# Twin-pad window cleaning robot

**Who needs it**
- People in flats and houses whose outer panes are hard or unsafe to reach.
- They put the robot on the glass, press start and take it off clean.

**What it is**
- A corded robot with two turning cleaning pads that walks over a vertical pane and wipes it.

**Goals and limits**
- 50,000 a year.
- No larger than 330 x 170 mm, and no more than 90 mm off the glass, to pass behind blinds and bars.
- No more than 1.1 kg, to be held out of a window in one hand.
- Works on framed panes from 400 mm square, single or double glazed, reached from one side only.
- Holds on clean vertical glass, dry or damp.
- Pads turn at 60 rpm or more while wiping. Where a cloth drags, a pad gives 2.1 N m for a short time.

**Safety**
- In a power cut it stays on the glass for at least 20 minutes and gives a warning.
- A 4 mm safety rope can be tied on at either end. Its anchor takes 400 N in a fall.
- Stopping the pads must not let the robot drop.

**Power and controls**
- 24 V, 3.75 A outside adapter; rated input 80 W.
- Barrel plug 5.5 x 2.1 mm with an M8 x 0.75 locking ring.
- Main switch, start button, remote control and status lights.

**Use and care**
- Damp cloths, window dust, sun, air up to 40 °C.
- Cloths come off by hand for washing.

**Making it**
- We are a small-appliance maker with our own moulding and assembly. Regular suppliers cover sheet metal, die casting, machining, gears, powder metal, extrusions, rubber, foam, textiles, motors, batteries and circuit boards.

# The design

**Holding a kilogram on wet glass**

Access from one side and double glazing rule out a magnet on the far side, so the robot must hold by suction. At the brief's limit it weighs 1.1 kg. I add 0.1 kg for water and the hanging lead: 1.2 x 9.81 = 11.8 N. A spinning pad can't carry weight, so one standing pad must. At a friction of 0.4 it needs 11.8 / 0.4 = 29.5 N.

A separate suction cup between the pads is the obvious layout. Two 146 mm pads leave 330 - 292 = 38 mm for it, and 29.5 N on a 38 mm cup needs about 26 kPa. Instead each pad is cup, wiper and foot. Its sole is relieved by 1 mm inside a radius of 60 mm, so the vacuum spreads that far: 2.8 kPa x π x 0.060² = 31.7 N.

One pad stands while its motor swings the body about it; then they change over. The axes are 148 mm apart, which leaves 2 mm between the cloths.

With the body level, its weight acts about 74 mm beside the standing pad: 9.7 N x 0.074 m = 0.72 N m. That pad has little friction left for this. The controller must therefore spin the wiping pad the way gravity would turn the body. Its drag, 0.4 x 31.7 x 0.065 = 0.82 N m, then holds the body up. With the body upright there is no such moment to balance, and the same drag can turn the standing pad on the glass; an inertial chip on the main board shows this, and the controller corrects the heading. A pad that turns can't carry the weight, so the standing motor must let the body swing on with the drag; the speed for this has to be worked out and tested.

**One fan under a low roof**

Two fans, one over each pad, would keep one pad tight while the other crosses an edge. Both would drain the battery in a power cut, and they would take the room of the board and battery above the drives. I use one fan in the middle, on a chamber that opens into both pads.

The closed impeller is 62 mm across. At 21,500 rpm its rim runs at 70 m/s; 2.8 kPa is 0.48 of ρu², which swept-back blades can give. It sits in a well sunk into the chamber's cover, with its outrunner motor hanging above, so the fan housing ends 66.4 mm above the glass and the roof's crown at 78. Two ducts carry the air to side grilles, clear of the electronics.

I expect the motor's base to reach about 100 °C on a hot day, still to be tested. The housing that carries it is therefore PA6-GF30, not ABS. The impeller and its welded shroud are PA6-GF30 too, and each has a rim to trim for balance.

**Turning a pad without a tall gearbox**

An upright motor and spur train would be the cheaper habit. On a 15 mm gear case that starts 25 mm up, a 47 mm motor with 5 mm terminals ends at 92 mm, before any roof. It would also turn back under the body's weight.

So a brushed 24 V motor lies flat and drives a worm and a 75-tooth wheel. With a lead angle of 5.7° and greased friction of 0.06, efficiency is tan 5.74° / tan 9.39° = 61%. The motor's 0.024 N m at 5,600 rpm becomes 0.024 x 75 x 0.61 = 1.1 N m at 75 rpm. At the current limit, 0.047 N m becomes 2.15 N m.

The mesh doesn't quite lock itself, so the motor bridge shorts the standing motor whenever the body must keep still. That brakes only a turning motor, so on one pad the body can creep; how fast must be worked out. Two standing pads hold it. At 2.1 N m the teeth and the worm's bearing see 2.1 / 0.0302 = 70 N. A 623 ball bearing in a closed pocket takes this thrust both ways, and the motor's own bearings are spared it.

The worm is brass and the wheel acetal, moulded on its stainless shaft and hobbed on the shaft's journals so that the teeth run true. Two sintered bushes carry the shaft. Case and lid are PA6-GF30, dowelled together to line the bushes up.

**Pads that come off by hand**

The cloth is a bonnet with an elastic hem, stretched over a polypropylene ring. Thirty-six small studs bite into it and drive it. The ring snaps onto twelve spring fingers of an acetal wheel. Sixty pointed lugs let it find its key at any angle; 18 teeth share 2.1 / 0.051 = 41 N. The wheel is moulded round a sintered steel hub, because the shaft's flats and screw would work loose in acetal.

Between wheel and chassis a ring of soft PTFE-faced foam, 4 mm thick in a 2.9 mm gap, keeps the vacuum in and lets the wheel turn.

**The power cut and the fall**

The fan draws 41 W at full vacuum, or 2.8 A from a 14.8 V pack. A 650 mAh pack would last 14 minutes. On battery the robot therefore stands still on both pads and lowers the vacuum to about 1.9 kPa. That still gives 2 x 21.5 = 43 N, and since fan power falls with pressure to the power 1.5, the current drops to about 1.6 A.

Adapter and pack meet through diodes on the fan's own rail, which also keeps the controller alive in a power cut, so the changeover needs no switching. The pads run from the adapter only. Button and remote stop the pads, never the fan; the main rocker cuts both.

For the rope, each end has a stainless liner in a post of the chassis, ribbed to the rim and to two screw towers. A pull of 400 N on 7 x 13.5 mm of plastic is a mean bearing pressure of 4.2 MPa; the rope pulls at the liner's mouths, so the post bends as well.

**Mouldings for 50,000 a year**

This volume pays for moulds, so the body is a moulded chassis, shell and chamber cover in ABS. They ask for 1° of draft on most walls, and walls of 1.5 to 2.2 mm. The shell carries only grilles, controls, lights and the power socket; the chassis carries the rest. The cover squeezes a 3 mm foam gasket to 2 mm. Soft TPE strips round both ends meet the window frame and are trapped in the seam by their keys.

**Leads, assembly and service**

No lead crosses a turning joint. The pad motors' wires leave the chamber through slit silicone bungs and plug into the main board. The shell's three leads have slack, so it can lie beside the chassis while they are plugged in.

The drives are built first and screwed into the chassis. Gasket, cover, fan, main board and battery follow from above, then the shell, and the pads last. For service, pull off both cloth rings: the eight shell screws lie outside the wheels. One screw frees each wheel.

**Check against the brief**

- Volume: not shown. Moulds suit 50,000 a year, but cycle and assembly times have to be worked out.
- Size: met by the robot itself, 298 x 150 x 78 mm over the rub strips. The supply plug stands up from a panel 63.5 mm off the glass, so it must be an angled one that rises less than 26 mm above the panel; a longer straight plug breaks the 90 mm limit.
- Mass: met on estimate. I aim for 880 g, but the parts add up to about 990 g.
- Pane of 400 mm: met. Swinging from a corner, the robot reaches 75 + 148 + 75 = 298 mm.
- Grip: missed until the swing's speed is worked out for each angle of the body, as the standing pad may turn when the body is upright. The rest is to be tested. At 990 g plus 0.1 kg it slips below a friction of 10.7 / 31.7 = 0.34, and a pad over an edge spoils the vacuum of both. One pad needs 10.7 / 0.4 / (π x 0.060²) = 2.4 kPa at a friction of 0.4, so the controller stops both pads, and both hold, when the vacuum falls to 2.6 kPa. If the tests find a friction below 0.4, this limit goes up. If the lowest friction isn't well above 0.34, the fan must draw harder, which costs input and heat.
- Pad speed: met, about 73 rpm at 1.2 N m.
- Pad torque: to be tested. The mesh gives 2.15 N m, and seal and bushes take nearly all of the margin. If they take more, the 1.65 A current limit must go up. At a friction of 0.6 wiping takes 0.6 x 31.7 x 0.065 = 1.2 N m against 1.1 rated; the pads take turns, and the controller lowers the vacuum where a cloth drags, but not as far as the limit at which it stops both pads.
- Input: met with one pad motor loaded, 2.6 A or 62 W. With one stalled it is 3.4 A or 82 W, and with both fully loaded 1.7 + 2 x 0.9 = 3.5 A or 84 W. Both cases are brief, at most 84 / 80 = 1.05 times the rated input, and stay within the adapter's 3.75 A. Rated input is a mean over ordinary running, here 62 W, so neither is a miss. The controller must not let both motors stall at once.
- Plug: met by a 5.5 x 2.1 mm socket threaded M8 x 0.75.
- Power cut: 0.65 / 1.6 x 60 = 24 minutes from a full new pack, to be tested. Worn to 80% it gives 19.5, a miss: the pack must grow, and the controller must refuse to start on a low one. A sounder, not in the model yet, gives the warning.
- Rope: 4 mm passes the 4.8 mm liners. The post's bending is to be worked out, and the anchor to be tested at 400 N.
- Heat, damp and dust: to be tested, the fan motor first.
- Sun: open. Plain ABS yellows and turns brittle, so shell, chassis, grilles and button need a UV-stabilised grade.
- Stopping the pads: met down to a friction of 10.7 / (2 x 31.7) = 0.17, as the fan runs on. The rocker does drop the robot; the instructions must have it held first.
- Controls: met by rocker, button, lamps and radio board; the remote itself isn't drawn.
- Cloth change: to be tested, for the pull that frees the ring from its twelve fingers.

The model that follows swings the body with the drag, but at a speed not yet worked out. That speed and the larger pack hold up its release.

design.py (build123d, millimetres) builds the pieces and their assembly, and ends with product, the parts list, where each made piece names the folder of its shop programs. Its other words: bodies: what moves as one, the first standing still; joins: how the copies of a body hold; joints: a tree, each at 0 in the pose drawn; holds_by: the pair that keeps a setting, or hand, or load; stops: copies that meet at the end of a range; couples: gears, screws, belts and cables; followers: pushed along until they touch; cables: drawn only; order: each copy with the way it comes from, and how far; show: about six seconds of the product at work; yearly: how many are made in a year; spec: the ratings, loads, sizes and flows of such a product; drives: what moves each axis; tools: tool points with their payload. Part 1 of 3:

FILE: design.py
"""Twin-pad window cleaning robot. The pane is the plane z = 0; the lamp end points to +y."""
import functools
import math

from build123d import *


# Mouldings and their screws
DRAFT, PIN_DRAFT = 1, 0.5
WALL, THIN, RIB = 2, 1.5, 1.2  # shell, inner mouldings, ribs
PLAY = 0.15  # between mouldings, a side
BIG_SCREW, BIG_LENGTH, BIG_PILOT, BIG_CLEAR, BIG_BOSS = 2.9, 9.5, 2.3, 3.2, 6
SMALL_SCREW, SMALL_LENGTH, SMALL_PILOT, SMALL_CLEAR, SMALL_BOSS = 2.2, 6.5, 1.7, 2.5, 4.6
TIP_ROOM, ROOT = 0.7, 0.5  # under a screw's tip; radius at the root of bosses and blades

# Body
PAD_Y = 74  # each pad's axis from the middle
BODY_R, HEIGHT = 73, 78
SEAM_Z, RIM_BAND, RIM_WALL = 32, 3, 2.2
LIP, LAP = 1.05, 2  # lap joint of shell and chassis
SKIRT_LEAN = 18
CROWN_R_LONG, CROWN_R_CROSS = 520, 300
CREASE_BLEND, FOOT_BLEND, CROWN_BLEND, RIM_BLEND, NOSE_BOW = 1.5, 0.8, 2.5, 0.8, 0.06
SKIN_ROWS = [  # a quarter: the crease (centre y, angle, z), the spine's foot (x, y, z), the crown's edge (x, y)
    (0, 0, 55, (40.5, 0, 71.5), (37, 0)),
    (37, 0, 54, (40.5, 37, 70), (37, 37)),
    (PAD_Y, 0, 50.5, (40.5, 72, 65.5), (37, 70)),
    (PAD_Y, 22.5, 47.5, (40.5, 95, 61), (36.5, 91)),
    (PAD_Y, 45, 44, (39, 117, 54), (34, 106)),
    (PAD_Y, 60, 42, (32, 132.5, 47.5), (26, 116)),
    (PAD_Y, 75, 40.7, (17.5, 141, 43.8), (14, 123)),
    (PAD_Y, 90, 40.2, (0, 143.5, 43), (0, 125.5))]
BADGE_L, BADGE_W, BADGE_GROOVE, BADGE_DEPTH = 58.5, 26.5, 2.6, 0.5  # along the groove's middle
SOUND_Y, SOUND_PITCH, SOUND_D = 114.5, 4.1, 2.2
WINDOW_Y, WINDOW_L, WINDOW_W, WINDOW_R, WINDOW_T, WINDOW_SINK = 94, 43, 13.5, 4, 1.4, 1
FACET_Y, FACET_L, FACET_W, FACET_R, FACET_Z, FACET_SLOPE = 99, 51, 26, 4, 67.5, 45  # the flat that the window lies on
LAMP_PITCH, LAMP_D, LAMP_H, LAMP_RIM, LAMP_HOLE = 11.5, 3, 5.2, 3.8, 3.2
PANEL_Y, PANEL_L, PANEL_W, PANEL_R, PANEL_Z, PANEL_DRAFT = -104.5, 57, 17.5, 5, 63.5, 5
ROCKER_X, BUTTON_X, SOCKET_X = -17, 1.5, 19
EYE_Y, EYE_NOTCH, EYE_Z, EYE_DRAFT = 138.5, 8, 39.5, 3
LINER_D, LINER_BORE, LINER_PROUD, LINER_ROUND = 7, 4.8, 0.2, 0.9  # both mouths are rounded for the rope
LINER_RIM, LINER_RIM_T, LINER_PRESS, LINER_PLAY, LINER_BREAK = 9.5, 1.2, 0.04, 0.35, 0.2  # the play takes up the shell's shrinkage
ROPE_GAP_W, ROPE_GAP_Z, EYE_CHAMFER = 11, 24, 0.6  # the rope passes under the rim, clear of the pad
EYE_ROOF, EYE_POST, EYE_STAY_Z = 3, 10.4, 36.5  # the eye's post and its ribs
TOWER_Z, TOWER_BORE = 40, 6.4  # the shell's screws
TOWERS = [(62.5, -5, 51), (60, 55, 51)]  # radius and angle about the pad axis, top of the pilot hole

# Grilles
GRILLE_IN, GRILLE_OUT = 41.7, 65
GRILLE_CORNERS = [(GRILLE_IN, 22, 60), (43.5, 50.3, 5.5), (GRILLE_OUT, 35.2, 12)]  # x, y, radius
GRILLE_Z, GRILLE_PLAY = 52.5, 0.1
SCOOP_FLOOR = [(43.6, 22, 60), (44.6, 40, 2), (55.5, 30, 9)]  # the finger scoop
SCOOP_MOUTH = [(43.1, 22, 60), (44.9, 50.3, 5.5), (65.2, 35, 12)]
SCOOP_FLOOR_Z, SCOOP_MOUTH_Z, SCOOP_TILT = 83.5, 99, 28  # the two planes at x = 0
SLOT_COUNT, SLOT_PITCH, SLOT_W, SLOT_X = 13, 5.1, 1.8, 44.4
SLOT_LENGTHS = [10, 9.5, 9, 8.5, 7.5, 6, 4]  # from the middle outward
GRILLE_EAR, EAR_T = (47, 52), 2.1

# Rub strips and side lens
STRIP_T, STRIP_H, STRIP_END_Y = 2, 7, 64
KEY_COUNT, KEY_W, KEY_HEAD, KEY_H = 8, 1.2, 6, 4
LENS_Y, LENS_L, LENS_PROUD, LENS_H, LENS_NOTCH = -35, 22, 1.7, 7, 16

# Chassis and suction chamber
BASE_Z, FLOOR, BASE_ROUND = 16, 1.8, 3
FLOOR_Z = BASE_Z + FLOOR
PORT_D, PORT_COLLAR = 42, 1
CHAMBER = [(44, 6), (44, 97), (18, 117.5), (-20, 117.5), (-42.9, 104), (-65, 19.2), (-65, -6)]  # half of its outline
CHAMBER_R = 7
GASKET_W, GASKET_T, GROOVE_DEPTH, SPIGOT_H = 3, 3, 2, 4
FLANGE_Z, FLANGE_W = FLOOR_Z + GROOVE_DEPTH, GASKET_W + 2 * PLAY + RIB
DECK_Z = 44
COVER_POSTS = [(37, 48), (36, 91), (-21, 110), (-58.2, 0.8)]  # and their opposites
POST_CORE = 3.6
GRID_PITCH, GRID_H, GRID_LINES = 15, 1.2, 4
BUNG_AT, BUNG_HOLE, BUNG_D, BUNG_L = (-28.3, -84.1), 9, 11.5, 4  # in the drive's frame; the motor's plug passes the hole
BUNG_WIRE, BUNG_PITCH, BUNG_SLIT, SOFT_PRESS, SOFT_BARB = 1.2, 2.6, 0.1, 0.4, 0.4

# Pad drive: worm and wheel, 75 to 1, packed with PTFE grease for plastics
DRIVE_TURN, WORM_X, WORM_Z = -14.5, -34.2, 33
MODULE, TEETH, PRESSURE_ANGLE, BACKLASH = 0.8, 75, 20, 0.13
THICKEN = 0.3  # tooth thickness that the brass worm gives up to the acetal wheel
WORM_PITCH_D, WORM_L, WORM_CHAMFER, WORM_LEAD_IN = 8, 16, 1.1, 0.3
LEAD_ANGLE = math.degrees(math.asin(MODULE / WORM_PITCH_D))
LEAD = math.pi * MODULE / math.cos(math.radians(LEAD_ANGLE))
WORM_D, WORM_ROOT_D = WORM_PITCH_D + 2 * MODULE, WORM_PITCH_D - 2.5 * MODULE
GEAR_R = TEETH * LEAD / math.pi / 2
GEAR_W, GEAR_RIM_R, GEAR_WEB, GEAR_HUB_D, GEAR_HUB_TO, GEAR_RIBS = 7, 27, 1.8, 13, 2, 6
MOTOR_Y, MOTOR_D, MOTOR_L, MOTOR_CAP, MOTOR_BOSS, MOTOR_BOSS_H = -26.5, 27.7, 47, 5.5, 10, 2  # size 395
MOTOR_SHAFT, MOTOR_SHAFT_L, MOTOR_SCREW, MOTOR_SCREW_X, MOTOR_TAB_X, MOTOR_TAB_L = 3, 48, 2.5, 8, 9, 5
KNURL_D, KNURL_L, KNURL_RIDGES, MOTOR_TAIL = 3.06, 5, 12, 0.5  # the worm's seat, and the shaft's end that takes the pressing force
HUMP_R = MOTOR_D / 2 + 1
CASE_Z, CASE_R, MOTOR_WALL, MOTOR_WALL_TOP = 25, 33.1, 2.5, 40
CASE_BOX, CASE_NARROW = (-47, -21, 24.3), 4  # round the worm: from x, to x, to y; it narrows toward the bearing
LID_Z, PEDESTAL_W, SADDLE_Z, CASE_RIB_H, CASE_RIB_PITCH = 40, 13, 36, 4, 10
BEARING_D, BEARING_W, BEARING_INNER, BEARING_OUTER, BEARING_Y = 10, 4, 5.2, 5.7, 18.5  # 623
BEARING_PLAY, BEARING_SHOULDER = 0.05, 7.6
MOUNT_R, MOUNT_ANGLES, MOUNT_EAR, MOUNT_T = 38, (5, 112, 247), 8, 3
LID_SCREWS, LID_DOWELS = [(14.4, 30.8), (27.9, -19.5), (-42.6, 4)], [(30, 16), (-44, -10)]
DOWEL_D, DOWEL_L, DOWEL_FIT = 2, 8, 0.02  # ISO 2338; this much tight in the case and free in the lid
LOWER_BUSH, UPPER_BUSH = (8, 12, 8, 16), (6, 10, 6, 14)  # bore, outside, length, flange
BUSH_FLANGE, BUSH_PRESS, END_PLAY = 2, 0.07, 0.4
GEAR_HUB_FROM = CASE_Z + THIN + BUSH_FLANGE - WORM_Z  # the rotary seal holds the hub down on the lower bush's flange
LOWER_BUSH_Z = WORM_Z + GEAR_HUB_FROM - LOWER_BUSH[2]
UPPER_BUSH_Z = WORM_Z + GEAR_HUB_TO + END_PLAY
WASHER_BORE, WASHER_D, WASHER_T = 8.4, 16, 1.6
LOCK_BORE, LOCK_D, LOCK_T = 4.3, 9, 0.5  # DIN 137, under the wheel screw
HUB_TOP = LOWER_BUSH_Z - END_PLAY - WASHER_T
SHAFT_D, JOURNAL_D, SHAFT_FROM, SHAFT_TO, SHAFT_CHAMFER = 7.94, 5.94, 12.5, 41, 0.4
SHAFT_FLATS, SHAFT_THREAD, THREAD_PITCH, SHAFT_THREAD_L, TAP_DRILL, TAP_DRILL_L = 6, 4, 0.7, 7.5, 3.3, 10

# Pad: wheel, ring and cloth
CLOTH_R, CLOTH_T, CLOTH_H, HEM_T, HEM_R, ELASTIC_D = 73, 2, 8, 1, 57, 1.5
RING_R, RING_BORE_R, RING_CORNER, COLLAR_H, RING_RIBS = CLOTH_R - CLOTH_T, 47.5, 2, 13, 12
LAND_R, RELIEF = 60, 1  # inside its land the sole stands off the cloth, so that the vacuum reaches this far
STUD_COUNT, STUD_R, STUD_D, STUD_H = 36, 65, 0.9, 0.7
SOLE_Z = CLOTH_T + RELIEF + THIN
WHEEL_R, WHEEL_RIM_R, WHEEL_RIM_Z, WHEEL_RIM_T, WHEEL_LAND_R, WHEEL_Z = 53, 49.8, 8.5, 2.4, 30, 13.1
LUG_COUNT, LUG_W, LUG_R, LUG_POINT, LUG_PLAY = 60, 2.45, 50.2, 1.3, 0.2  # pointed, so that the ring finds its key at any angle
BARB, BEAD_RETURN, CATCHES, CATCH_TEETH = 0.5, 60, 6, 3
FINGER_L, FINGER_T, FINGER_SLOT, BARB_W, GUSSET_R = 11.5, 1.4, 1, 3, 20
HUB_FLATS, HUB_FLANGE, HUB_FLOOR, HUB_FIT = 12, 15, 2, 0.08  # the steel hub
HUB_D, HUB_RECESS, HUB_Z, AIR_HOLES, AIR_D, AIR_R = 18, 13, 7, 6, 9, 15  # the acetal round it
SEAL_BORE, SEAL_D, SEAL_T = 45, 53, 4

# Fan
VOLUTE_R, VOLUTE_SHIFT, TONGUE_Y, TONGUE_R, OUTLET_X, WELL_Z = 36, 2.5, 22, 2.5, 42.5, 33
INLET_D, INLET_L, FUNNEL_RIM, FUNNEL_L, FAN_GAP, EYE_GAP = 33, 4.5, 37, 6.5, 0.6, 0.8  # the eye's gap narrows as the funnel is pressed in
IMPELLER_D, EYE_D, SHROUD_Z, SHROUD_T, EYE_RING_H = 62, 26, 35, 1.4, 3
BLADES, BLADE_H, BLADE_T, BLADE_SINK = 9, 5.8, 1.2, 0.4
BLADE_ARC = [(14, 0), (22.5, 33), (29.7, 53)]  # radius, angle: swept back
TRIM_R, TRIM_W, TRIM_H = 29, 1.2, 0.8  # a rim on each disc, trimmed to balance the rotor to G 6.3
PLATE_Z = SHROUD_Z + SHROUD_T + BLADE_H
SEAT_Z, IMPELLER_HUB_D, IMPELLER_HUB_L, IMPELLER_FIT = PLATE_Z + 3, 10, 5, 0.01
FAN_D, FAN_H, FAN_BASE_D, FAN_BASE_T, FAN_STATOR, FAN_STACK = 27.9, 19.2, 24, 3.5, 22, 7  # outrunner 2207
FAN_STUD, FAN_STUD_L, FAN_PILOT, FAN_SEAT, FAN_SCREW, FAN_SCREW_R = 5, 13, 3.5, 11, 3, 8
FAN_TOP = SEAT_Z + FAN_H
DRUM_R, DOME_R, DOME_H, FAN_LAP, VENT_D, VENT_R = 15.5, 32, 4, 3, 6, 10.5
HATCH_R, HATCH_W, HATCH_DEPTH = 9.2, 11, 5  # passes the motor's plug
HOOD_X, HOOD_TOP_X, TROUGH_Y, TRAY_INSET = 29, 38.5, 9, 0.3  # the ducts from the outlets to the grilles
TRAY_Z = GRILLE_Z - PLAY - RIB
FAN_EARS, FAN_PEGS, PEG_D = [(38, 12.5), (-19, 40.5)], [(20, 42.5)], 2  # and their opposites

# Electrics
BOARD_T, BOARD_HOLE, BOARD_CORNER = 1.6, 2.4, 2
MAIN_Z, LAMP_BOARD_Z, BUTTON_BOARD_Z, RADIO_Z = 49, 61.2, 52.9, 23  # undersides
MAIN_TOP = MAIN_Z + BOARD_T
MAIN_OUTLINE = [(-40, 70), (-27, 70), (-27, 56), (-17, 48), (42, 48), (42, 98), (24, 122), (-24, 122), (-40, 98)]
MAIN_HOLES, MAIN_RESTS = [(-35, 84), (-15, 111), (27, 103), (39.2, 54)], [(40, 70), (-12, 66)]
LAMP_OUTLINE = [(-11.5, 74), (11.5, 74), (11.5, 84), (17, 84), (17, 99), (-17, 99), (-17, 84), (-11.5, 84)]
LAMP_HOLES, LAMP_PADS = [(-8, 77.5), (8, 77.5)], (0, 76.5)
BUTTON_OUTLINE = [(-7, -120.5), (12, -120.5), (12, -88.5), (-7, -88.5)]
BUTTON_HOLES, BUTTON_PADS, ROCKER_PADS = [(-1.5, -92), (BUTTON_X, -117)], (7, -90.7), [(-4.5, -99), (-4.5, -110)]
RADIO_OUTLINE = [(-67, -54), (-51, -54), (-51, -10), (-67, -10)]
RADIO_HOLES, RADIO_PADS = [(-55, -15.5), (-62, -50)], (-53.5, -45)
PAD_PITCH, WIRE_HOLE, LAMP_LEGS, LEG_HOLE, SOUNDER_PITCH, CONTACT_GRIP = 2, 0.8, 2.54, 0.9, 7.6, 0.04  # soldered leads and contacts
HEADERS = {  # JST XH: ways, middle of the row; only the two motors' plugs are alike
    "motor A": (2, -35, 74.5), "motor B": (2, 37, 78), "panel": (3, 17.3, 63), "lamps": (4, -18, 61.5), "radio": (6, -20.5, 74.5)}
POWER_HEADERS, FIT_Y = {"Fan": (3, 3.5), "Battery": (4, 18.7)}, 56.9  # Molex Micro-Fit 3.0: ways, middle of the row
FIT_PITCH, FIT_END, FIT_BACK, FIT_FRONT, FIT_H, FIT_PLUG_L, FIT_PIN, FIT_HOLE = 3, 3.3, 1, 8.9, 4.4, 14, 0.64, 1.02  # Micro-Fit 43650 and 43645
FIT_PEG, FIT_PEG_Y, FIT_PEGS = 3, 4.32, {3: [0], 4: [-2.35, 2.35]}  # Micro-Fit 43650
XH_PITCH, XH_END, XH_W, XH_H, XH_SHIFT, XH_WALL, XH_MATED, XH_PIN, XH_HOLE = 2.5, 2.45, 5.75, 7, -0.5, 0.8, 9.8, 0.64, 0.95  # JST XH
VH_AT, VH_PITCH, VH_W, VH_H, VH_L, VH_PIN, VH_HOLE, VH_AXIS = (31.7, 62), 3.96, 7.9, 8.5, 17, 1.14, 1.7, 4.5  # JST VH
SENSOR_AT, SENSOR_W, SENSOR_H, SENSOR_PORT = (-9.5, 52.5), 7, 3.5, 6
NIPPLE_AT, NIPPLE_D, NIPPLE_BORE, NIPPLE_H = (-27, 41), 3.2, 1.2, 10
TUBE_D, TUBE_BORE, TUBE_GRIP, TUBE_BEND_Z = 4, 2.5, 5.5, 60.2
PACK_AT, PACK_L, PACK_W, PACK_H = (-6.5, -68), 52, 38, 16
TAPE_L, TAPE_W, TAPE_R, TAPE_T = 48, 34, 3, 1
PACK_Z = DECK_Z + GRID_H + TAPE_T
GUIDE_L, GUIDE_H, GUIDE_PLAY = 14, 6, 0.5
ROCKER_L, ROCKER_W, ROCKER_RIM, ROCKER_CUT_L, ROCKER_CUT_W = 15, 10.5, 1.5, 13.5, 8.5
ROCKER_DEPTH, ROCKER_TILT, ROCKER_TABS, ROCKER_TAB_L, ROCKER_TAB_W = 10.5, 11, (0, 5), 6, 2.8
FLAG_T, FLAG_W, FLAG_L, FLAG_REACH = 2, 3.8, 6.4, 4  # flag receptacle for a 2.8 tab
SOCKET_NUT, SOCKET_NUT_T, SOCKET_THREAD = 11, 2, 8
SOCKET_BUSH, SOCKET_BODY, SOCKET_L, SOCKET_TAG_L, SOCKET_TAG_PITCH = 8, 11, 7, 4.5, 4  # the plug's ring screws onto the bush
BUTTON_D, BUTTON_PROUD, BUTTON_FLANGE, BUTTON_FLANGE_T = 13.6, 2, 16, 1
BUTTON_STEM, BUTTON_RIB, BUTTON_PLAY = 4.5, 1, 0.3  # the play keeps the key open at every tolerance
TACT_W, TACT_BODY, TACT_H, TACT_PLUNGER, TACT_SPAN, TACT_TRAVEL = 6, 3.5, 5, 3.5, 9, 0.25

UP = (Align.CENTER, Align.CENTER, Align.MIN)
DOWN = (Align.CENTER, Align.CENTER, Align.MAX)


def tan(angle):
    return math.tan(math.radians(angle))


def polar(radius, angle):
    return radius * math.cos(math.radians(angle)), radius * math.sin(math.radians(angle))


def opposed(points):
    """The points, and the same half a turn about z."""
    return [*points, *((-x, -y) for x, y in points)]


def row(count, pitch):
    return [(k - (count - 1) / 2) * pitch for k in range(count)]


ENDS = [Rot(0, 0, 0), Rot(0, 0, 180)]
PADS = [end * Pos(0, PAD_Y, 0) for end in ENDS]
DRIVES = [pad * Rot(0, 0, DRIVE_TURN) for pad in PADS]
MOTOR_PLACE = Pos(WORM_X, MOTOR_Y, WORM_Z) * Rot(-90, 0, 0)
TOWER_SPOTS = [(sx * polar(r, a)[0], sy * (PAD_Y + polar(r, a)[1]), top) for r, a, top in TOWERS for sx in (1, -1) for sy in (1, -1)]
GRILLE_SPOTS = opposed([GRILLE_EAR, (GRILLE_EAR[0], -GRILLE_EAR[1])])
MOUNT_SPOTS = [polar(MOUNT_R, a) for a in MOUNT_ANGLES]
KEY_ANGLES = [180 * k / (KEY_COUNT - 1) for k in range(KEY_COUNT)]
LAMP_WIRES = [(LAMP_PADS[0] + step, LAMP_PADS[1]) for step in row(4, PAD_PITCH)]
BUTTON_WIRES = [(BUTTON_PADS[0] + step, BUTTON_PADS[1]) for step in row(3, PAD_PITCH)]
RADIO_WIRES = [(RADIO_PADS[0], RADIO_PADS[1] - step) for step in row(6, PAD_PITCH)]


def spot(place, x, y, z=0):
    """A point of a placed frame, in the product."""
    return tuple((place * Pos(x, y, z)).position)


def rounded(corners, radius=None):
    """A polygon with round corners: (x, y) with one radius, or (x, y, radius)."""
    with BuildSketch() as shape:
        Polygon(*[c[:2] for c in corners], align=None)
        for c in corners:
            fillet(shape.vertices().sort_by_distance((*c[:2], 0))[0], radius or c[2])
    return shape.sketch


def mirrored(corners):
    """Corners above the x axis, with their images below it, anticlockwise."""
    return [(x, -y, r) for x, y, r in corners] + corners[::-1]


def grown(sketch, amount):
    return Face(sketch.faces()[0].outer_wire().offset_2d(amount)) if amount else sketch.faces()[0]


def drafted(sketch, root, tip, draft=DRAFT):
    """The sketch at height root, narrowing toward height tip."""
    with BuildPart() as prism:
        extrude(sketch, abs(tip - root), dir=(0, 0, 1), taper=draft)
        if tip < root:
            mirror(about=Plane.XY, mode=Mode.REPLACE)
    return prism.part.solids()[0].translate((0, 0, root))


def post(d, root, tip, draft=DRAFT):
    """A round boss or core pin, d across at its tip."""
    return Solid.make_cone(d / 2 + abs(tip - root) * tan(draft), d / 2, abs(tip - root), Plane((0, 0, root), z_dir=(0, 0, tip - root)))


def pilot(d, mouth, bottom):
    """The cored hole of a thread-forming screw, d across at its mouth."""
    return post(d - 2 * abs(bottom - mouth) * tan(PIN_DRAFT), mouth, bottom, PIN_DRAFT)


def boss_roots(builder, z, d=2 * BIG_BOSS):
    """The circles up to d across where bosses stand on a face at height z."""
    return [e for e in builder.edges().filter_by(GeomType.CIRCLE) if e.is_closed and abs(e.arc_center.Z - z) < 0.01 and e.radius < d / 2]


def slab(length, width, root, tip, radius=0, draft=DRAFT):
    with BuildSketch() as shape:
        RectangleRounded(length, width, radius) if radius else Rectangle(length, width)
    return drafted(shape.sketch, root, tip, draft)


def stadium(radius):
    with BuildSketch() as shape:
        SlotCenterToCenter(2 * PAD_Y, 2 * radius, rotation=90)
    return shape.sketch


def notch(width):
    """A slot from the rope eye out through the end."""
    with BuildSketch() as shape, Locations((0, EYE_Y + 10)):
        SlotCenterToCenter(20, width, rotation=90)
    return shape.sketch


def turned(*profile):
    """An outline of (radius, z) revolved about z."""
    with BuildPart() as body:
        with BuildSketch(Plane.XZ):
            Polygon(*profile, align=None)
        revolve(axis=Axis.Z)
    return body.part


# ---------------------------------------------------------------- skin

def crown_z(x, y):
    return HEIGHT - CROWN_R_LONG + math.sqrt((CROWN_R_LONG - CROWN_R_CROSS + math.sqrt(CROWN_R_CROSS ** 2 - x * x)) ** 2 - y * y)


def above_crown(depth):
    """All that lies over the spine's doubly curved top, sunk by depth."""
    arch, half, sweep_angle = Axis((0, 0, HEIGHT - CROWN_R_LONG), (1, 0, 0)), 60, 36
    edge = HEIGHT - CROWN_R_CROSS + math.sqrt((CROWN_R_CROSS - depth) ** 2 - half ** 2)
    with BuildPart() as sky:
        with BuildSketch(Plane.XZ):
            with BuildLine():
                ThreePointArc((-half, edge), (0, HEIGHT - depth), (half, edge))
                Polyline((half, edge), (half, 2 * HEIGHT), (-half, 2 * HEIGHT), (-half, edge))
            make_face()
        revolve(axis=arch, revolution_arc=sweep_angle)
    return sky.part.rotate(arch, -sweep_angle / 2)


def roof(depth):
    """Wings, the blend at the spine's foot and the spine's bowed flank, lofted through rings, sunk by depth."""
    def curve(a, b, c, s):
        return a * (1 - s) ** 2 + b * 2 * s * (1 - s) + c * s * s

    def sunk(point, first, second):
        return point - (first + second) * (depth / (1 + first.dot(second)))

    quarter = []
    for y, angle, z, foot, top in SKIN_ROWS:
        crease = Vector(*polar(BODY_R - (z - SEAM_Z - RIM_BAND) * tan(SKIRT_LEAN), angle), z) + Vector(0, y, 0)
        quarter.append((crease, Vector(foot), Vector(*top, crown_z(*top))))
    half = [tuple(Vector(p.X, -p.Y, p.Z) for p in station) for station in quarter[:0:-1]] + quarter
    chords = [b[1] - a[1] for a, b in zip(half, half[1:])]
    steps = [sum(c.length for c in chords[:k]) for k in range(len(half))]
    ways = [Vector(1, 0, 0), *(a.normalized() + b.normalized() for a, b in zip(chords, chords[1:])), Vector(-1, 0, 0)]
    sections = []
    for (crease, foot, top), way in zip(half, ways):
        bow = (foot + top) / 2 + way.cross(top - foot).normalized() * NOSE_BOW * (top - foot).length
        wing, flank = (foot - crease).normalized(), (bow - foot).normalized()
        n = [way.cross(line).normalized() for line in (wing, flank, top - bow)]
        crease, foot, bow, top = crease - n[0] * depth, sunk(foot, n[0], n[1]), sunk(bow, n[1], n[2]), top - n[2] * depth
        outer, before, after = crease - wing * 8, foot - wing * FOOT_BLEND, foot + flank * FOOT_BLEND
        beyond = curve(after, bow, top, 1.25)
        sections.append([Vector(outer.X, outer.Y, BASE_Z), outer, before, curve(before, foot, after, 0.5), after,
                         curve(after, bow, top, 0.625), beyond, Vector(beyond.X, beyond.Y, HEIGHT + 12)])
    rings = []
    for points in zip(*sections):
        across = Vector((points[1] - points[0]).length / steps[1], 0, 0)
        side = Edge.make_spline(list(points), [across, -across], parameters=steps, scale=False)
        rings.append(Wire([side, side.rotate(Axis.Z, 180)]))
    faces = [Face(rings[0]), Face(rings[-1])]
    for band in (rings[0:2], rings[1:3], rings[2:5], rings[4:7], rings[6:8]):
        faces += Shell.make_loft(band).faces()
    return Solid(Shell(faces)).fix()


@functools.cache
def skin(depth=0):
    """The body over the seam as one solid: rim band, leaning skirt, wings and spine, sunk by depth."""
    inset = depth * RIM_WALL / WALL
    band = RIM_BAND + (inset - depth / math.cos(math.radians(SKIRT_LEAN))) / tan(SKIRT_LEAN)
    with BuildPart() as body:
        add(drafted(stadium(BODY_R - inset), SEAM_Z, SEAM_Z + band))
        extrude(body.faces().sort_by(Axis.Z)[-1], amount=HEIGHT - SEAM_Z, taper=SKIRT_LEAN)
        add(roof(depth), mode=Mode.INTERSECT)
        add(above_crown(depth), mode=Mode.SUBTRACT)
        if not depth:
            fillet(body.faces().sort_by(Axis.Z)[-1].edges(), CROWN_BLEND)
            skirt = [f for f in body.faces() if f.geom_type in (GeomType.PLANE, GeomType.CONE)]
            fillet([e for f in skirt for e in f.edges() if min((e @ 0).Z, (e @ 1).Z) > SEAM_Z + band + 1], CREASE_BLEND)
    return body.part


def grille_plan(amount=0):
    return grown(rounded(mirrored(GRILLE_CORNERS)), amount)


def badge_groove():
    """A round groove that follows the crown about the badge field."""
    r, straight, tool = BADGE_W / 2, (BADGE_L - BADGE_W) / 2, BADGE_GROOVE ** 2 / 8 / BADGE_DEPTH + BADGE_DEPTH / 2
    plan = [(r, y) for y in row(9, straight / 4)] + [(polar(r, a)[0], straight + polar(r, a)[1]) for a in range(18, 180, 18)]
    path = Edge.make_spline([Vector(x, y, crown_z(x, y) + tool - BADGE_DEPTH) for x, y in opposed(plan)], periodic=True)
    with BuildPart() as groove:
        with BuildSketch(Plane(path @ 0, x_dir=(0, 0, 1), z_dir=path % 0)):
            Circle(tool)
        sweep(path=path, binormal=path.translate((0, 0, 1)))
    return groove.part


def recesses(wall=0):
    """The window's facet, the switch panel and the two rope notches; with wall, the plastic that backs them."""
    rise = 7
    spread = 2 * rise * tan(FACET_SLOPE) + wall
    facet = slab(FACET_L + spread, FACET_W + spread, FACET_Z + rise - 1.1 * wall, FACET_Z - 1.1 * wall, FACET_R + spread / 2, FACET_SLOPE)
    facet = facet.fillet(FACET_R / 2 + wall, facet.edges().group_by(Axis.Z)[0])
    spread = 2 * (rise + wall) * tan(PANEL_DRAFT) + 2 * wall
    panel = slab(PANEL_L + spread, PANEL_W + spread, PANEL_Z + rise, PANEL_Z - wall, PANEL_R + spread / 2, PANEL_DRAFT)
    eye = drafted(notch(EYE_NOTCH + 2 * wall + 2 * (PANEL_Z - EYE_Z) * tan(EYE_DRAFT)), PANEL_Z, EYE_Z - wall, EYE_DRAFT)
    return [Pos(0, FACET_Y) * facet, Pos(0, PANEL_Y) * panel, *(end * eye for end in ENDS)]


@functools.cache
def shell_room():
    """The inside of the shell, less the bosses and the backs of the recesses."""
    with BuildPart() as kept:
        add(recesses(WALL))
        for x, y, _ in TOWER_SPOTS:
            angle = math.degrees(math.atan2(y - math.copysign(PAD_Y, y), x))
            with Locations(Location((x, y), angle)):
                add(post(BIG_BOSS, HEIGHT, TOWER_Z))
                add(Pos(7, 0) * slab(14, RIB + 0.4, PANEL_Z, TOWER_Z + 1, draft=PIN_DRAFT))  # ties the boss to the skirt
        for spots, z in ((GRILLE_SPOTS, GRILLE_Z + EAR_T), (LAMP_HOLES, LAMP_BOARD_Z + BOARD_T), (BUTTON_HOLES, BUTTON_BOARD_Z + BOARD_T)):
            with Locations(*spots):
                add(post(SMALL_BOSS, HEIGHT, z))
    with BuildPart() as room:
        add(skin(WALL))
        add(kept.part, mode=Mode.SUBTRACT)
    return room.part


def shell_holes():
    """Lap, screw holes, openings and the window's pocket."""
    with BuildPart() as cuts:
        add(drafted(stadium(BODY_R - LIP), SEAM_Z, SEAM_Z + LAP + PLAY))
        for x, y, top in TOWER_SPOTS:
            with Locations((x, y)):
                add(pilot(BIG_PILOT, TOWER_Z, top))
        for spots, z in ((GRILLE_SPOTS, GRILLE_Z + EAR_T), (LAMP_HOLES, LAMP_BOARD_Z + BOARD_T), (BUTTON_HOLES, BUTTON_BOARD_Z + BOARD_T)):
            for x, y in spots:
                with Locations((x, y)):
                    add(pilot(SMALL_PILOT, z, min(z + SMALL_LENGTH + 1, crown_z(x, y) - WALL)))
        with Locations(*ENDS), Locations((0, EYE_Y, EYE_Z)):
            Cylinder(LINER_D / 2 + LINER_PLAY, 3 * WALL)
            add(post(LINER_D + 2 * LINER_PLAY, -WALL, EYE_CHAMFER - WALL, 45))  # leads the liner in
        with Locations((0, SOUND_Y, crown_z(0, SOUND_Y))):
            Cylinder(SOUND_D / 2, 4 * WALL)
            with PolarLocations(SOUND_PITCH, 6):
                Cylinder(SOUND_D / 2, 4 * WALL)
        with BuildSketch(Plane.XY.offset(FACET_Z - WINDOW_SINK)), Locations((0, WINDOW_Y)):
            RectangleRounded(WINDOW_L + 2 * GRILLE_PLAY, WINDOW_W + 2 * GRILLE_PLAY, WINDOW_R + GRILLE_PLAY)
        extrude(amount=WALL)
        with Locations(*[(x, WINDOW_Y, FACET_Z) for x in row(3, LAMP_PITCH)]):
            Cylinder(LAMP_HOLE / 2, 3 * WALL)
        with BuildSketch(Plane.XY.offset(PANEL_Z - WALL - 1)):
            with Locations((ROCKER_X, PANEL_Y)):
                Rectangle(ROCKER_CUT_L + 0.2, ROCKER_CUT_W)  # cut-out of a KCD11 rocker
            with Locations((BUTTON_X, PANEL_Y)):
                Circle(BUTTON_D / 2 + 0.2)
            with Locations((SOCKET_X, PANEL_Y)):
                Circle(SOCKET_THREAD / 2 + 0.1)  # M8 panel socket
        extrude(amount=WALL + 2)
    return cuts.part


def make_top_shell():
    facet, panel, *eyes = recesses()
    opening = drafted(grille_plan(GRILLE_PLAY), GRILLE_Z - 1, HEIGHT, PIN_DRAFT)
    with BuildPart() as shell:
        add(skin())
        add([panel, *(end * opening for end in ENDS)], mode=Mode.SUBTRACT)
        fillet(shell.edges(Select.NEW), RIM_BLEND)
        add([facet, *eyes, badge_groove()], mode=Mode.SUBTRACT)
        add(shell_room(), mode=Mode.SUBTRACT)
        add(shell_holes(), mode=Mode.SUBTRACT)
    return shell.part


def scoop(depth=0):
    """The finger scoop of a grille, between a sloping floor and a sloping mouth; with depth, its back."""
    sections = []
    for corners, z, tilt in ((SCOOP_FLOOR, SCOOP_FLOOR_Z, SCOOP_TILT), (SCOOP_MOUTH, SCOOP_MOUTH_Z, SCOOP_TILT + 4.5)):
        stretch = 1 / math.cos(math.radians(tilt))
        plan = grown(rounded(mirrored([(x * stretch, y, r) for x, y, r in corners])), 0.6 * depth)
        sections.append(Pos(0, 0, z - depth) * Rot(0, tilt, 0) * plan)
    with BuildPart() as hollow:
        loft(sections, ruled=True)
        extrude(sections[1], amount=10, dir=(0, 0, 1))
    return hollow.part


def make_grille():
    with BuildPart() as room:
        add(drafted(grille_plan(-THIN - 0.3), GRILLE_Z, HEIGHT, PIN_DRAFT))
        add(skin(WALL), mode=Mode.INTERSECT)
        add(scoop(WALL), mode=Mode.SUBTRACT)
    with BuildPart() as grille:
        add(drafted(grille_plan(), GRILLE_Z, HEIGHT, PIN_DRAFT))
        add(skin(), mode=Mode.INTERSECT)
        with BuildSketch(Plane.XY.offset(GRILLE_Z)), Locations((GRILLE_EAR[0], 0)):
            SlotCenterToCenter(2 * GRILLE_EAR[1], SMALL_BOSS + 2, rotation=90)
            with GridLocations(0, 2 * GRILLE_EAR[1], 1, 2):
                Circle(SMALL_CLEAR / 2, mode=Mode.SUBTRACT)
        extrude(amount=EAR_T)  # ears
        add([scoop(), room.part], mode=Mode.SUBTRACT)
        with BuildSketch(Plane.XY.offset(GRILLE_Z)):
            for k, y in enumerate(row(SLOT_COUNT, SLOT_PITCH)):
                length = SLOT_LENGTHS[abs(k - SLOT_COUNT // 2)]
                with Locations((SLOT_X + length / 2, y)):
                    SlotOverall(length, SLOT_W)
        extrude(amount=HEIGHT - GRILLE_Z, mode=Mode.SUBTRACT)
    return grille.part


def make_lamp_window():
    with BuildPart() as window:
        with BuildSketch():
            RectangleRounded(WINDOW_L, WINDOW_W, WINDOW_R)
        extrude(amount=WINDOW_T)
        chamfer(window.edges().group_by(Axis.Z)[-1], 0.3)
        with GridLocations(LAMP_PITCH, 0, 3, 1):
            Hole(LAMP_HOLE / 2)
    return window.part


def make_button():
    """z = 0 is the top of its flange; it lies on the key's plunger."""
    top, stem_z = BUTTON_PLAY + WALL + BUTTON_PROUD, BUTTON_BOARD_Z + BOARD_T + TACT_H - (PANEL_Z - WALL - BUTTON_PLAY)
    with BuildPart() as button:
        add(post(BUTTON_D - 0.1, 0, top, PIN_DRAFT))
        fillet(button.edges().group_by(Axis.Z)[-1], 1.2)
        Cylinder(BUTTON_FLANGE / 2, BUTTON_FLANGE_T, align=DOWN)
        add(post(BUTTON_D - 2 * THIN, -BUTTON_FLANGE_T, top - THIN), mode=Mode.SUBTRACT)
        fillet(boss_roots(button, top - THIN, BUTTON_D), ROOT)
        with PolarLocations(0, 2, angular_range=180):  # crossed stem
            add(slab(BUTTON_STEM, BUTTON_RIB, top - THIN, stem_z, draft=PIN_DRAFT))
    return button.part


def make_rub_strip():
    """About its pad's axis, hanging from z = 0."""
    with BuildPart() as strip:
        with BuildSketch():
            with BuildLine() as middle:
                r = BODY_R + STRIP_T / 2
                Line((r, STRIP_END_Y - PAD_Y + STRIP_T / 2), (r, 0))
                ThreePointArc((r, 0), (0, r), (-r, 0))
                Line((-r, 0), (-r, STRIP_END_Y - PAD_Y + STRIP_T / 2))
            add(Face(middle.wire().offset_2d(STRIP_T / 2)))
        extrude(amount=-STRIP_H)
        with BuildSketch(), PolarLocations(BODY_R, KEY_COUNT, angular_range=180, endpoint=True):  # keys
            with Locations((-RIM_WALL / 2, 0)):
                Rectangle(RIM_WALL + 1, KEY_W)
            with Locations((-RIM_WALL - 0.35 - RIB / 2, 0)):
                Rectangle(RIB, KEY_HEAD)
        extrude(amount=-KEY_H)
    return strip.part


def make_side_lens():
    """Its back on the chassis wall at x = 0, standing on z = 0."""
    inner, neck = RIM_WALL + 2 * PLAY, LENS_NOTCH / 2 - PLAY
    half = [(0, neck - THIN), (inner + RIB, neck - THIN), (inner + RIB, neck + 2), (inner, neck + 2), (inner, neck), (0, neck),
            (0, LENS_L / 2), (-1, LENS_L / 2), (-LENS_PROUD, LENS_L / 2 - 3)]
    with BuildSketch() as plan:
        Polygon(*half, *[(x, -y) for x, y in half[::-1]], align=None)
    with BuildPart() as lens:
        add(drafted(plan.sketch, 0, LENS_H, PIN_DRAFT))
    return lens.part


# ---------------------------------------------------------------- chassis and chamber

def chamber_plan(amount=0):
    return grown(rounded(opposed(CHAMBER), CHAMBER_R), amount)


def chamber_band(inner, outer, z):
    with BuildSketch() as band:
        add(chamber_plan(outer))
        add(chamber_plan(inner), mode=Mode.SUBTRACT)
    return Pos(0, 0, z) * band.sketch


def tray(inset, z):
    with BuildPart() as body:
        add(drafted(stadium(BODY_R - inset), SEAM_Z, z))
        fillet(body.edges().group_by(Axis.Z)[0], BASE_ROUND - inset)
    return body.part


def eye_stays():
    """Ribs that tie a rope eye's post to the rim and to the two nearest towers of the shell's screws."""
    x, y = polar(*TOWERS[-1][:2])
    reach, angle = math.dist((x, PAD_Y + y), (0, EYE_Y)) - TOWER_BORE / 2, math.degrees(math.atan2(PAD_Y + y - EYE_Y, x))
    with BuildPart() as stays:
        with Locations(Rot(0, 0, angle), Rot(0, 0, 180 - angle)), Locations((reach / 2, 0)):
            add(slab(reach, THIN, BASE_Z, EYE_STAY_Z, draft=PIN_DRAFT))
        with Locations((0, EYE_POST / 2)):
            add(slab(EYE_POST / 2, EYE_POST / 2, BASE_Z, SEAM_Z, draft=PIN_DRAFT))
    return stays.part.translate((0, EYE_Y, 0))


def make_chassis():
    deck_under = DECK_Z - THIN
    with BuildPart() as room:
        add(tray(RIM_WALL, FLOOR_Z))
        with Locations(*ENDS):
            add(drafted(notch(ROPE_GAP_W + 2 * EYE_ROOF), BASE_Z, ROPE_GAP_Z + EYE_ROOF), mode=Mode.SUBTRACT)
            add(eye_stays(), mode=Mode.SUBTRACT)
    with BuildPart() as chassis:
        add(tray(0, BASE_Z))
        add(room.part, mode=Mode.SUBTRACT)
        with BuildSketch(Plane.XY.offset(SEAM_Z)):  # tongue of the lap joint
            add(stadium(BODY_R - LIP - PLAY))
            add(stadium(BODY_R - RIM_WALL), mode=Mode.SUBTRACT)
        extrude(amount=LAP)
        extrude(chamber_band(FLANGE_W - RIB, FLANGE_W, FLOOR_Z), GROOVE_DEPTH, dir=(0, 0, 1))  # the gasket's groove: stop rib and spigot
        add(drafted(chamber_plan(-PLAY), FLOOR_Z, FLOOR_Z + SPIGOT_H).cut(
            drafted(chamber_plan(-PLAY - RIB), FLOOR_Z + SPIGOT_H, FLOOR_Z)))
        with Locations(*[(x, y) for x, y, _ in TOWER_SPOTS]):  # towers of the shell's screws
            add(post(TOWER_BORE + 2 * THIN, FLOOR_Z, TOWER_Z))
            add(post(TOWER_BORE, BASE_Z, TOWER_Z - WALL), mode=Mode.SUBTRACT)
            Cylinder(BIG_CLEAR / 2, TOWER_Z, align=UP, mode=Mode.SUBTRACT)
        with Locations(*opposed(COVER_POSTS)):  # posts under the cover's deck, cored from below
            add(post(BIG_BOSS, FLOOR_Z, deck_under))
            add(pilot(BIG_PILOT, deck_under, DECK_Z - BIG_LENGTH - TIP_ROOM), mode=Mode.SUBTRACT)
            add(post(POST_CORE - 0.5, BASE_Z, DECK_Z - BIG_LENGTH - TIP_ROOM - THIN), mode=Mode.SUBTRACT)
        with Locations(*DRIVES):
            with Locations(*MOUNT_SPOTS):  # posts of the gear case; their ends centre its ears
                add(post(BIG_BOSS, FLOOR_Z, CASE_Z + 1))
                add(pilot(BIG_PILOT, CASE_Z + 1, CASE_Z + MOUNT_T - BIG_LENGTH - TIP_ROOM), mode=Mode.SUBTRACT)
            with Locations((WORM_X, MOTOR_Y - MOTOR_L + 2 * MOTOR_CAP, FLOOR_Z)):  # rest under the motor's tail
                Box(12, RIB, WORM_Z - MOTOR_D / 2 - FLOOR_Z - PLAY, align=UP)
            with Locations((0, 0, BASE_Z)):  # air port, with a collar that centres the rotary seal
                Cylinder(SEAL_BORE / 2 - PLAY, PORT_COLLAR, align=DOWN)
                Cylinder(PORT_D / 2, 2 * FLOOR, mode=Mode.SUBTRACT)
        with Locations(*RADIO_HOLES):
            add(post(SMALL_BOSS, FLOOR_Z, RADIO_Z))
            add(pilot(SMALL_PILOT, RADIO_Z, RADIO_Z + BOARD_T - SMALL_LENGTH - TIP_ROOM), mode=Mode.SUBTRACT)
        with Locations(*ENDS):  # rope eyes
            add(drafted(notch(ROPE_GAP_W), BASE_Z, ROPE_GAP_Z), mode=Mode.SUBTRACT)
            with Locations((0, EYE_Y)):
                add(post(EYE_POST, ROPE_GAP_Z + EYE_ROOF, EYE_Z - WALL))
                Cylinder(LINER_D / 2, EYE_Z, align=UP, mode=Mode.SUBTRACT)
        with Locations(*[pad * Rot(0, 0, a) * Pos(BODY_R - 1, 0) for pad in PADS for a in KEY_ANGLES]):  # notches of the strips' keys
            add(slab(2 * RIM_WALL, KEY_W + 2 * PLAY, SEAM_Z + LAP, SEAM_Z - KEY_H), mode=Mode.SUBTRACT)
        with Locations((1 - BODY_R, LENS_Y)):
            add(slab(2 * RIM_WALL, LENS_NOTCH + PLAY, SEAM_Z + LAP, SEAM_Z - LENS_H), mode=Mode.SUBTRACT)
        fillet(boss_roots(chassis, FLOOR_Z), ROOT)
    return chassis.part


def make_eye_liner():
    """Its flange seats on z = 0, under the roof of the rope's gap."""
    with BuildPart() as liner:
        Cylinder((LINER_D + LINER_PRESS) / 2, EYE_Z + LINER_PROUD - ROPE_GAP_Z, align=UP)
        Cylinder(LINER_RIM / 2, LINER_RIM_T, align=DOWN)
        Hole(LINER_BORE / 2)
        for end in (0, -1):
            fillet(liner.edges().group_by(Axis.Z)[end].sort_by(SortBy.RADIUS)[0], LINER_ROUND)
            fillet(liner.edges().group_by(Axis.Z)[end].sort_by(SortBy.RADIUS)[-1], LINER_BREAK)
    return liner.part


def make_chamber_gasket():
    with BuildPart() as gasket:
        extrude(chamber_band(0, GASKET_W, 0), GASKET_T, dir=(0, 0, 1))
    return gasket.part


def volute_plan(amount=0):
    """Two scrolls, each opening clockwise into an outlet under one of the fan housing's hoods."""
    tongue = math.sqrt(VOLUTE_R ** 2 - (TONGUE_Y + VOLUTE_SHIFT) ** 2)
    top, mouth = VOLUTE_R + VOLUTE_SHIFT, OUTLET_X + 2 * amount
    with BuildSketch() as plan:
        with BuildLine():
            for s in (1, -1):
                Polyline((s * tongue, s * TONGUE_Y), (s * mouth, s * TONGUE_Y), (s * mouth, s * top), (0, s * top))
                ThreePointArc((0, s * top), (-s * VOLUTE_R, s * VOLUTE_SHIFT), (-s * tongue, -s * TONGUE_Y))
        make_face()
        fillet([v for v in plan.vertices() if abs(abs(v.X) - tongue) < 0.01], TONGUE_R)
    return grown(plan.sketch, amount)


def hump(wall):
    """The vault over a drive motor, in the drive's frame."""
    front, back, r = MOTOR_Y + 1 + wall, MOTOR_Y - MOTOR_L - 1 - wall, HUMP_R + wall
    with BuildPart() as vault:
        with BuildSketch(Plane.XY.offset(WORM_Z)):
            Polygon((WORM_X, back - 2), (WORM_X + r, back), (WORM_X + r, front), (WORM_X, front + 2), align=None)
            fillet([v for v in vertices() if v.X > WORM_X + 1], 1 + wall)
        revolve(axis=Axis((WORM_X, 0, WORM_Z), (0, 1, 0)))
        split(bisect_by=Plane.XY.offset(DECK_Z - THIN - 0.5 + wall))
    return vault.part


def chamber_body(wall):
    """The chamber under the cover, grown by wall: a tub with two humps, less the fan's well."""
    with BuildPart() as body:
        add(drafted(chamber_plan(wall), FLANGE_Z, DECK_Z - THIN + wall))
        fillet(body.edges().group_by(Axis.Z)[-1], 0.5 + wall)
        with Locations(*DRIVES):
            add(hump(wall))
        add(drafted(volute_plan(THIN - wall), DECK_Z, WELL_Z - THIN + wall, PIN_DRAFT), mode=Mode.SUBTRACT)
    return body.part


def make_chamber_cover():
    under, board_pilot = DECK_Z - THIN, MAIN_TOP - SMALL_LENGTH - TIP_ROOM
    with BuildPart() as cover:
        add(chamber_body(THIN))
        extrude(chamber_band(0, FLANGE_W, FLANGE_Z), THIN, dir=(0, 0, 1))
        add(chamber_body(0), mode=Mode.SUBTRACT)
        with BuildSketch(Plane.XY.offset(DECK_Z)), Locations(Location(PACK_AT), Rot(0, 0, 180) * Pos(PACK_AT[0], -PAD_Y - 6)):  # grids stiffen the deck
            with GridLocations(GRID_PITCH, 0, GRID_LINES, 1):
                Rectangle(RIB, PACK_W)
            with GridLocations(0, GRID_PITCH, 1, GRID_LINES - 1):
                Rectangle(PACK_L, RIB)
        extrude(amount=GRID_H)
        with Locations(PACK_AT):  # guides round the battery
            with Locations((0, -10)), GridLocations(PACK_L + 2 * GUIDE_PLAY + THIN, 0, 2, 1):
                add(slab(THIN, GUIDE_L, DECK_Z, DECK_Z + GUIDE_H))
            with GridLocations(0, PACK_W + 2 * GUIDE_PLAY + THIN, 1, 2):
                add(slab(GUIDE_L, THIN, DECK_Z, DECK_Z + GUIDE_H))
        with Locations(*MAIN_HOLES):
            add(post(SMALL_BOSS, under, MAIN_Z))
            add(post(SMALL_BOSS, under, board_pilot - THIN))
            add(pilot(SMALL_PILOT, MAIN_Z, board_pilot), mode=Mode.SUBTRACT)
        with Locations(*MAIN_RESTS):
            add(post(PEG_D, DECK_Z, MAIN_Z))
        with Locations(*opposed(FAN_EARS)):  # blind, so that the chamber stays tight
            add(post(SMALL_BOSS, under, DECK_Z - SMALL_LENGTH - TIP_ROOM))
            add(pilot(SMALL_PILOT, DECK_Z, DECK_Z + THIN - SMALL_LENGTH - TIP_ROOM), mode=Mode.SUBTRACT)
        with Locations(*opposed(FAN_PEGS)):
            add(post(PEG_D - 0.5, DECK_Z, DECK_Z + THIN, 8))
        add(post(INLET_D + 2 * THIN, WELL_Z - THIN, WELL_Z - INLET_L))  # inlet
        with Locations((0, 0, WELL_Z)):
            add(post(INLET_D - 0.1, 0, -INLET_L, PIN_DRAFT), mode=Mode.SUBTRACT)
        with Locations(NIPPLE_AT):  # pressure tap
            add(post(NIPPLE_D, DECK_Z, DECK_Z + NIPPLE_H, PIN_DRAFT))
            add(post(NIPPLE_BORE, under, DECK_Z + NIPPLE_H, PIN_DRAFT), mode=Mode.SUBTRACT)
        with Locations(*[(x, y, under) for x, y in opposed(COVER_POSTS)]):
            Cylinder(BIG_CLEAR / 2, THIN, align=UP, mode=Mode.SUBTRACT)
        with Locations(*[drive * Pos(*BUNG_AT, under) for drive in DRIVES]):
            Cylinder(BUNG_HOLE / 2, THIN, align=UP, mode=Mode.SUBTRACT)
    return cover.part


def wire_bung_blank():
    """Seals a motor's two wires in the deck, whose top is z = 0."""
    r = (BUNG_HOLE + SOFT_PRESS) / 2
    with BuildPart() as bung:
        add(turned((0, THIN), (BUNG_D / 2, THIN), (BUNG_D / 2, 0), (r, 0), (r, -THIN), (r + SOFT_BARB, -THIN - SOFT_BARB), (r - SOFT_BARB, -BUNG_L), (0, -BUNG_L)))
        with GridLocations(0, BUNG_PITCH, 1, 2):
            Hole(BUNG_WIRE / 2)
    return bung.part


def make_wire_bung():
    """Slit with a knife, so that it goes over the plugged lead from the side; the hole in the deck squeezes the slits shut."""
    with BuildPart() as bung:
        add(wire_bung_blank())
        with GridLocations(0, BUNG_PITCH + BUNG_D / 2, 1, 2):
            Box(BUNG_SLIT, BUNG_D / 2, 2 * BUNG_L, mode=Mode.SUBTRACT)
    return bung.part


def make_battery_tape():
    with BuildPart() as tape:
        with BuildSketch():
            RectangleRounded(TAPE_L, TAPE_W, TAPE_R)
        extrude(amount=TAPE_T)
    return tape.part


# ---------------------------------------------------------------- fan

def fan_dome(wall):
    """The room over the impeller and round the motor, grown by wall."""
    top, lean = FAN_TOP + wall * WALL / THIN, (FAN_TOP - DECK_Z - DOME_H) * tan(DRAFT)
    with BuildPart() as dome:
        add(turned((0, DECK_Z), (DOME_R + wall, DECK_Z), (DOME_R + wall - 1, DECK_Z + DOME_H / 2 + wall),
                   (DRUM_R + wall + lean, DECK_Z + DOME_H + wall), (DRUM_R + wall, top), (0, top)))
        fillet([e for e in dome.edges().filter_by(GeomType.CIRCLE) if e.arc_center.Z > DECK_Z + 1], 1 + wall / 2)
    return dome.part

def hood(wall):
    """The way up from the +x outlet into the trough, grown by wall."""
    width, end, slope = VOLUTE_R + VOLUTE_SHIFT - TONGUE_Y, OUTLET_X + 2 * RIB - wall, math.atan2(TRAY_Z - DECK_Z, HOOD_TOP_X - HOOD_X)
    with BuildPart() as way:
        with BuildSketch(Plane.XZ):
            Polygon((HOOD_X - wall / math.sin(slope), DECK_Z), (end, DECK_Z), (end, TRAY_Z + wall), (HOOD_TOP_X - wall * math.tan(slope / 2), TRAY_Z + wall), align=None)
        extrude(amount=-BODY_R)
        with Locations((0, TONGUE_Y + width / 2)):
            add(slab(2 * BODY_R, width + 2 * wall, DECK_Z, GRILLE_Z), mode=Mode.INTERSECT)
    return way.part


def trough_plan(inset=0):
    """Under the slots of the +x grille that lie nearest its outlet."""
    with BuildSketch() as plan:
        add(grille_plan(-TRAY_INSET - inset))
        with Locations((0, TROUGH_Y + inset)):
            Rectangle(BODY_R, VOLUTE_R + VOLUTE_SHIFT + RIB - TROUGH_Y - 2 * inset, align=Align.MIN, mode=Mode.INTERSECT)
    return plan.sketch


def hatch():
    return Rot(0, 0, 45) * Pos(HATCH_R + DRUM_R / 2, 0) * slab(DRUM_R, HATCH_W, FAN_TOP + WALL, FAN_TOP + WALL - HATCH_DEPTH)


def make_fan_housing():
    """With two ducts: a hood, a trough, and a tray that closes the grille from below."""
    with BuildPart() as housing:
        with BuildSketch(Plane.XY.offset(DECK_Z)):
            add(volute_plan(FAN_LAP))
            Rectangle(2 * GRILLE_IN, 4 * VOLUTE_R, mode=Mode.INTERSECT)
            for x, y in opposed(FAN_EARS + FAN_PEGS):
                SlotCenterPoint((0.9 * x, 0.9 * y), (x, y), SMALL_BOSS + 2)
            with Locations(*ENDS), Locations((HOOD_X, TROUGH_Y)):
                Rectangle(OUTLET_X - HOOD_X, TONGUE_Y - TROUGH_Y, align=Align.MIN)
        extrude(amount=THIN)
        add(fan_dome(THIN))
        with Locations(*ENDS):
            add([hood(RIB), drafted(grille_plan(-TRAY_INSET), TRAY_Z, TRAY_Z + RIB, 0), drafted(trough_plan(), TRAY_Z, DECK_Z, PIN_DRAFT)])
            with Locations((GRILLE_IN + THIN / 2, (TROUGH_Y + TONGUE_Y) / 2)):
                add(slab(THIN, TONGUE_Y - TROUGH_Y, DECK_Z, TRAY_Z + RIB, draft=PIN_DRAFT))
            add([hood(0), drafted(trough_plan(RIB), TRAY_Z + RIB, DECK_Z + RIB, PIN_DRAFT)], mode=Mode.SUBTRACT)
            add(Pos(0, 0.2) * drafted(trough_plan(RIB + 0.1), DECK_Z, DECK_Z + RIB, 0))  # the floor reaches in over the deck
        add([fan_dome(0), hatch()], mode=Mode.SUBTRACT)
        with BuildSketch(Plane.XY.offset(DECK_Z)):
            with Locations(*opposed(FAN_EARS)):
                Circle(SMALL_CLEAR / 2)
            with Locations(*opposed(FAN_PEGS)):
                Circle(PEG_D / 2 + 0.1)
            Circle(VENT_D / 2)  # clears the shaft's end
            with PolarLocations(FAN_SCREW_R, 4):
                Circle(FAN_SCREW / 2 + 0.2)
            with PolarLocations(VENT_R, 4, 45):  # cooling air
                Circle(VENT_D / 2)
        extrude(amount=HEIGHT - DECK_Z, mode=Mode.SUBTRACT)
    return housing.part


def make_inlet_funnel():
    """z = 0 is the floor of the fan's well."""
    r, ring, step = (INLET_D + SOFT_PRESS) / 2, EYE_D / 2 + RIB + EYE_GAP, SHROUD_Z - EYE_RING_H - FAN_GAP - WELL_Z
    with BuildPart() as funnel:
        with BuildSketch(Plane.XZ):
            with BuildLine():
                Polyline((r - 1, -FUNNEL_L), (r - SOFT_BARB, -FUNNEL_L), (r + SOFT_BARB, -INLET_L - SOFT_BARB), (r, -INLET_L), (r, 0),
                         (FUNNEL_RIM / 2, 0), (FUNNEL_RIM / 2, 1), (ring, 1), (ring, step), (EYE_D / 2, step))
                RadiusArc((EYE_D / 2, step), (r - 1, -FUNNEL_L), -FUNNEL_L)
            make_face()
        revolve(axis=Axis.Z)
    return funnel.part


def blade_plans(amount=0):
    with BuildLine() as camber:
        ThreePointArc(*[polar(r, a) for r, a in BLADE_ARC])
    plan = Face(camber.wire().offset_2d(BLADE_T / 2 + amount))
    return [plan.rotate(Axis.Z, 360 * k / BLADES) for k in range(BLADES)]


def trim_rim(z, way):
    """Stock for balancing, standing up or down from a disc's face."""
    return turned((TRIM_R - TRIM_W, z), (TRIM_R, z), (TRIM_R, z + way * TRIM_H), (TRIM_R - TRIM_W, z + way * TRIM_H))


def make_impeller():
    """Its reamed hub is centred on the plain pilot of the motor's shaft."""
    with BuildPart() as impeller:
        with Locations((0, 0, PLATE_Z)):
            Cylinder(IMPELLER_D / 2, SHROUD_T, align=UP)
        add([drafted(plan, PLATE_Z, PLATE_Z - BLADE_H - BLADE_SINK, PIN_DRAFT) for plan in blade_plans()])
        fillet([e for e in impeller.edges().filter_by_position(Axis.Z, PLATE_Z - 0.01, PLATE_Z + 0.01) if not e.is_closed], ROOT)
        with Locations((0, 0, SEAT_Z)):
            Cylinder(IMPELLER_HUB_D / 2, IMPELLER_HUB_L, align=DOWN)
        fillet([e for z in (PLATE_Z, PLATE_Z + SHROUD_T) for e in boss_roots(impeller, z, 2 * IMPELLER_HUB_D)], ROOT)
        add(trim_rim(PLATE_Z + SHROUD_T, 1))
        Cylinder((FAN_STUD + IMPELLER_FIT) / 2, SEAT_Z, align=UP, mode=Mode.SUBTRACT)
    return impeller.part


def make_impeller_shroud():
    with BuildPart() as shroud:
        add(turned((EYE_D / 2, SHROUD_Z - EYE_RING_H), (EYE_D / 2 + RIB, SHROUD_Z - EYE_RING_H), (EYE_D / 2 + RIB + 0.05, SHROUD_Z),
                   (IMPELLER_D / 2, SHROUD_Z), (IMPELLER_D / 2, SHROUD_Z + SHROUD_T), (EYE_D / 2 + 0.08, SHROUD_Z + SHROUD_T)))
        add(trim_rim(SHROUD_Z, -1))
        with BuildSketch(Plane.XY.offset(SHROUD_Z + SHROUD_T)):  # grooves that the blades are welded into
            add(blade_plans())
        extrude(amount=-BLADE_SINK, mode=Mode.SUBTRACT)
    return shroud.part


# ---------------------------------------------------------------- pad drive, about the pad's axis

def case_plan(inset=0):
    x0, x1, y1 = CASE_BOX
    with BuildSketch() as plan:
        Circle(CASE_R - inset)
        Polygon((x0 + inset, MOTOR_Y + inset), (x1 - inset, MOTOR_Y + inset), (x1 - inset, y1 - inset), (x0 + CASE_NARROW + inset, y1 - inset), align=None)
        fillet(plan.vertices().sort_by_distance((x0, y1, 0))[0], 3 - inset)
    return plan.sketch
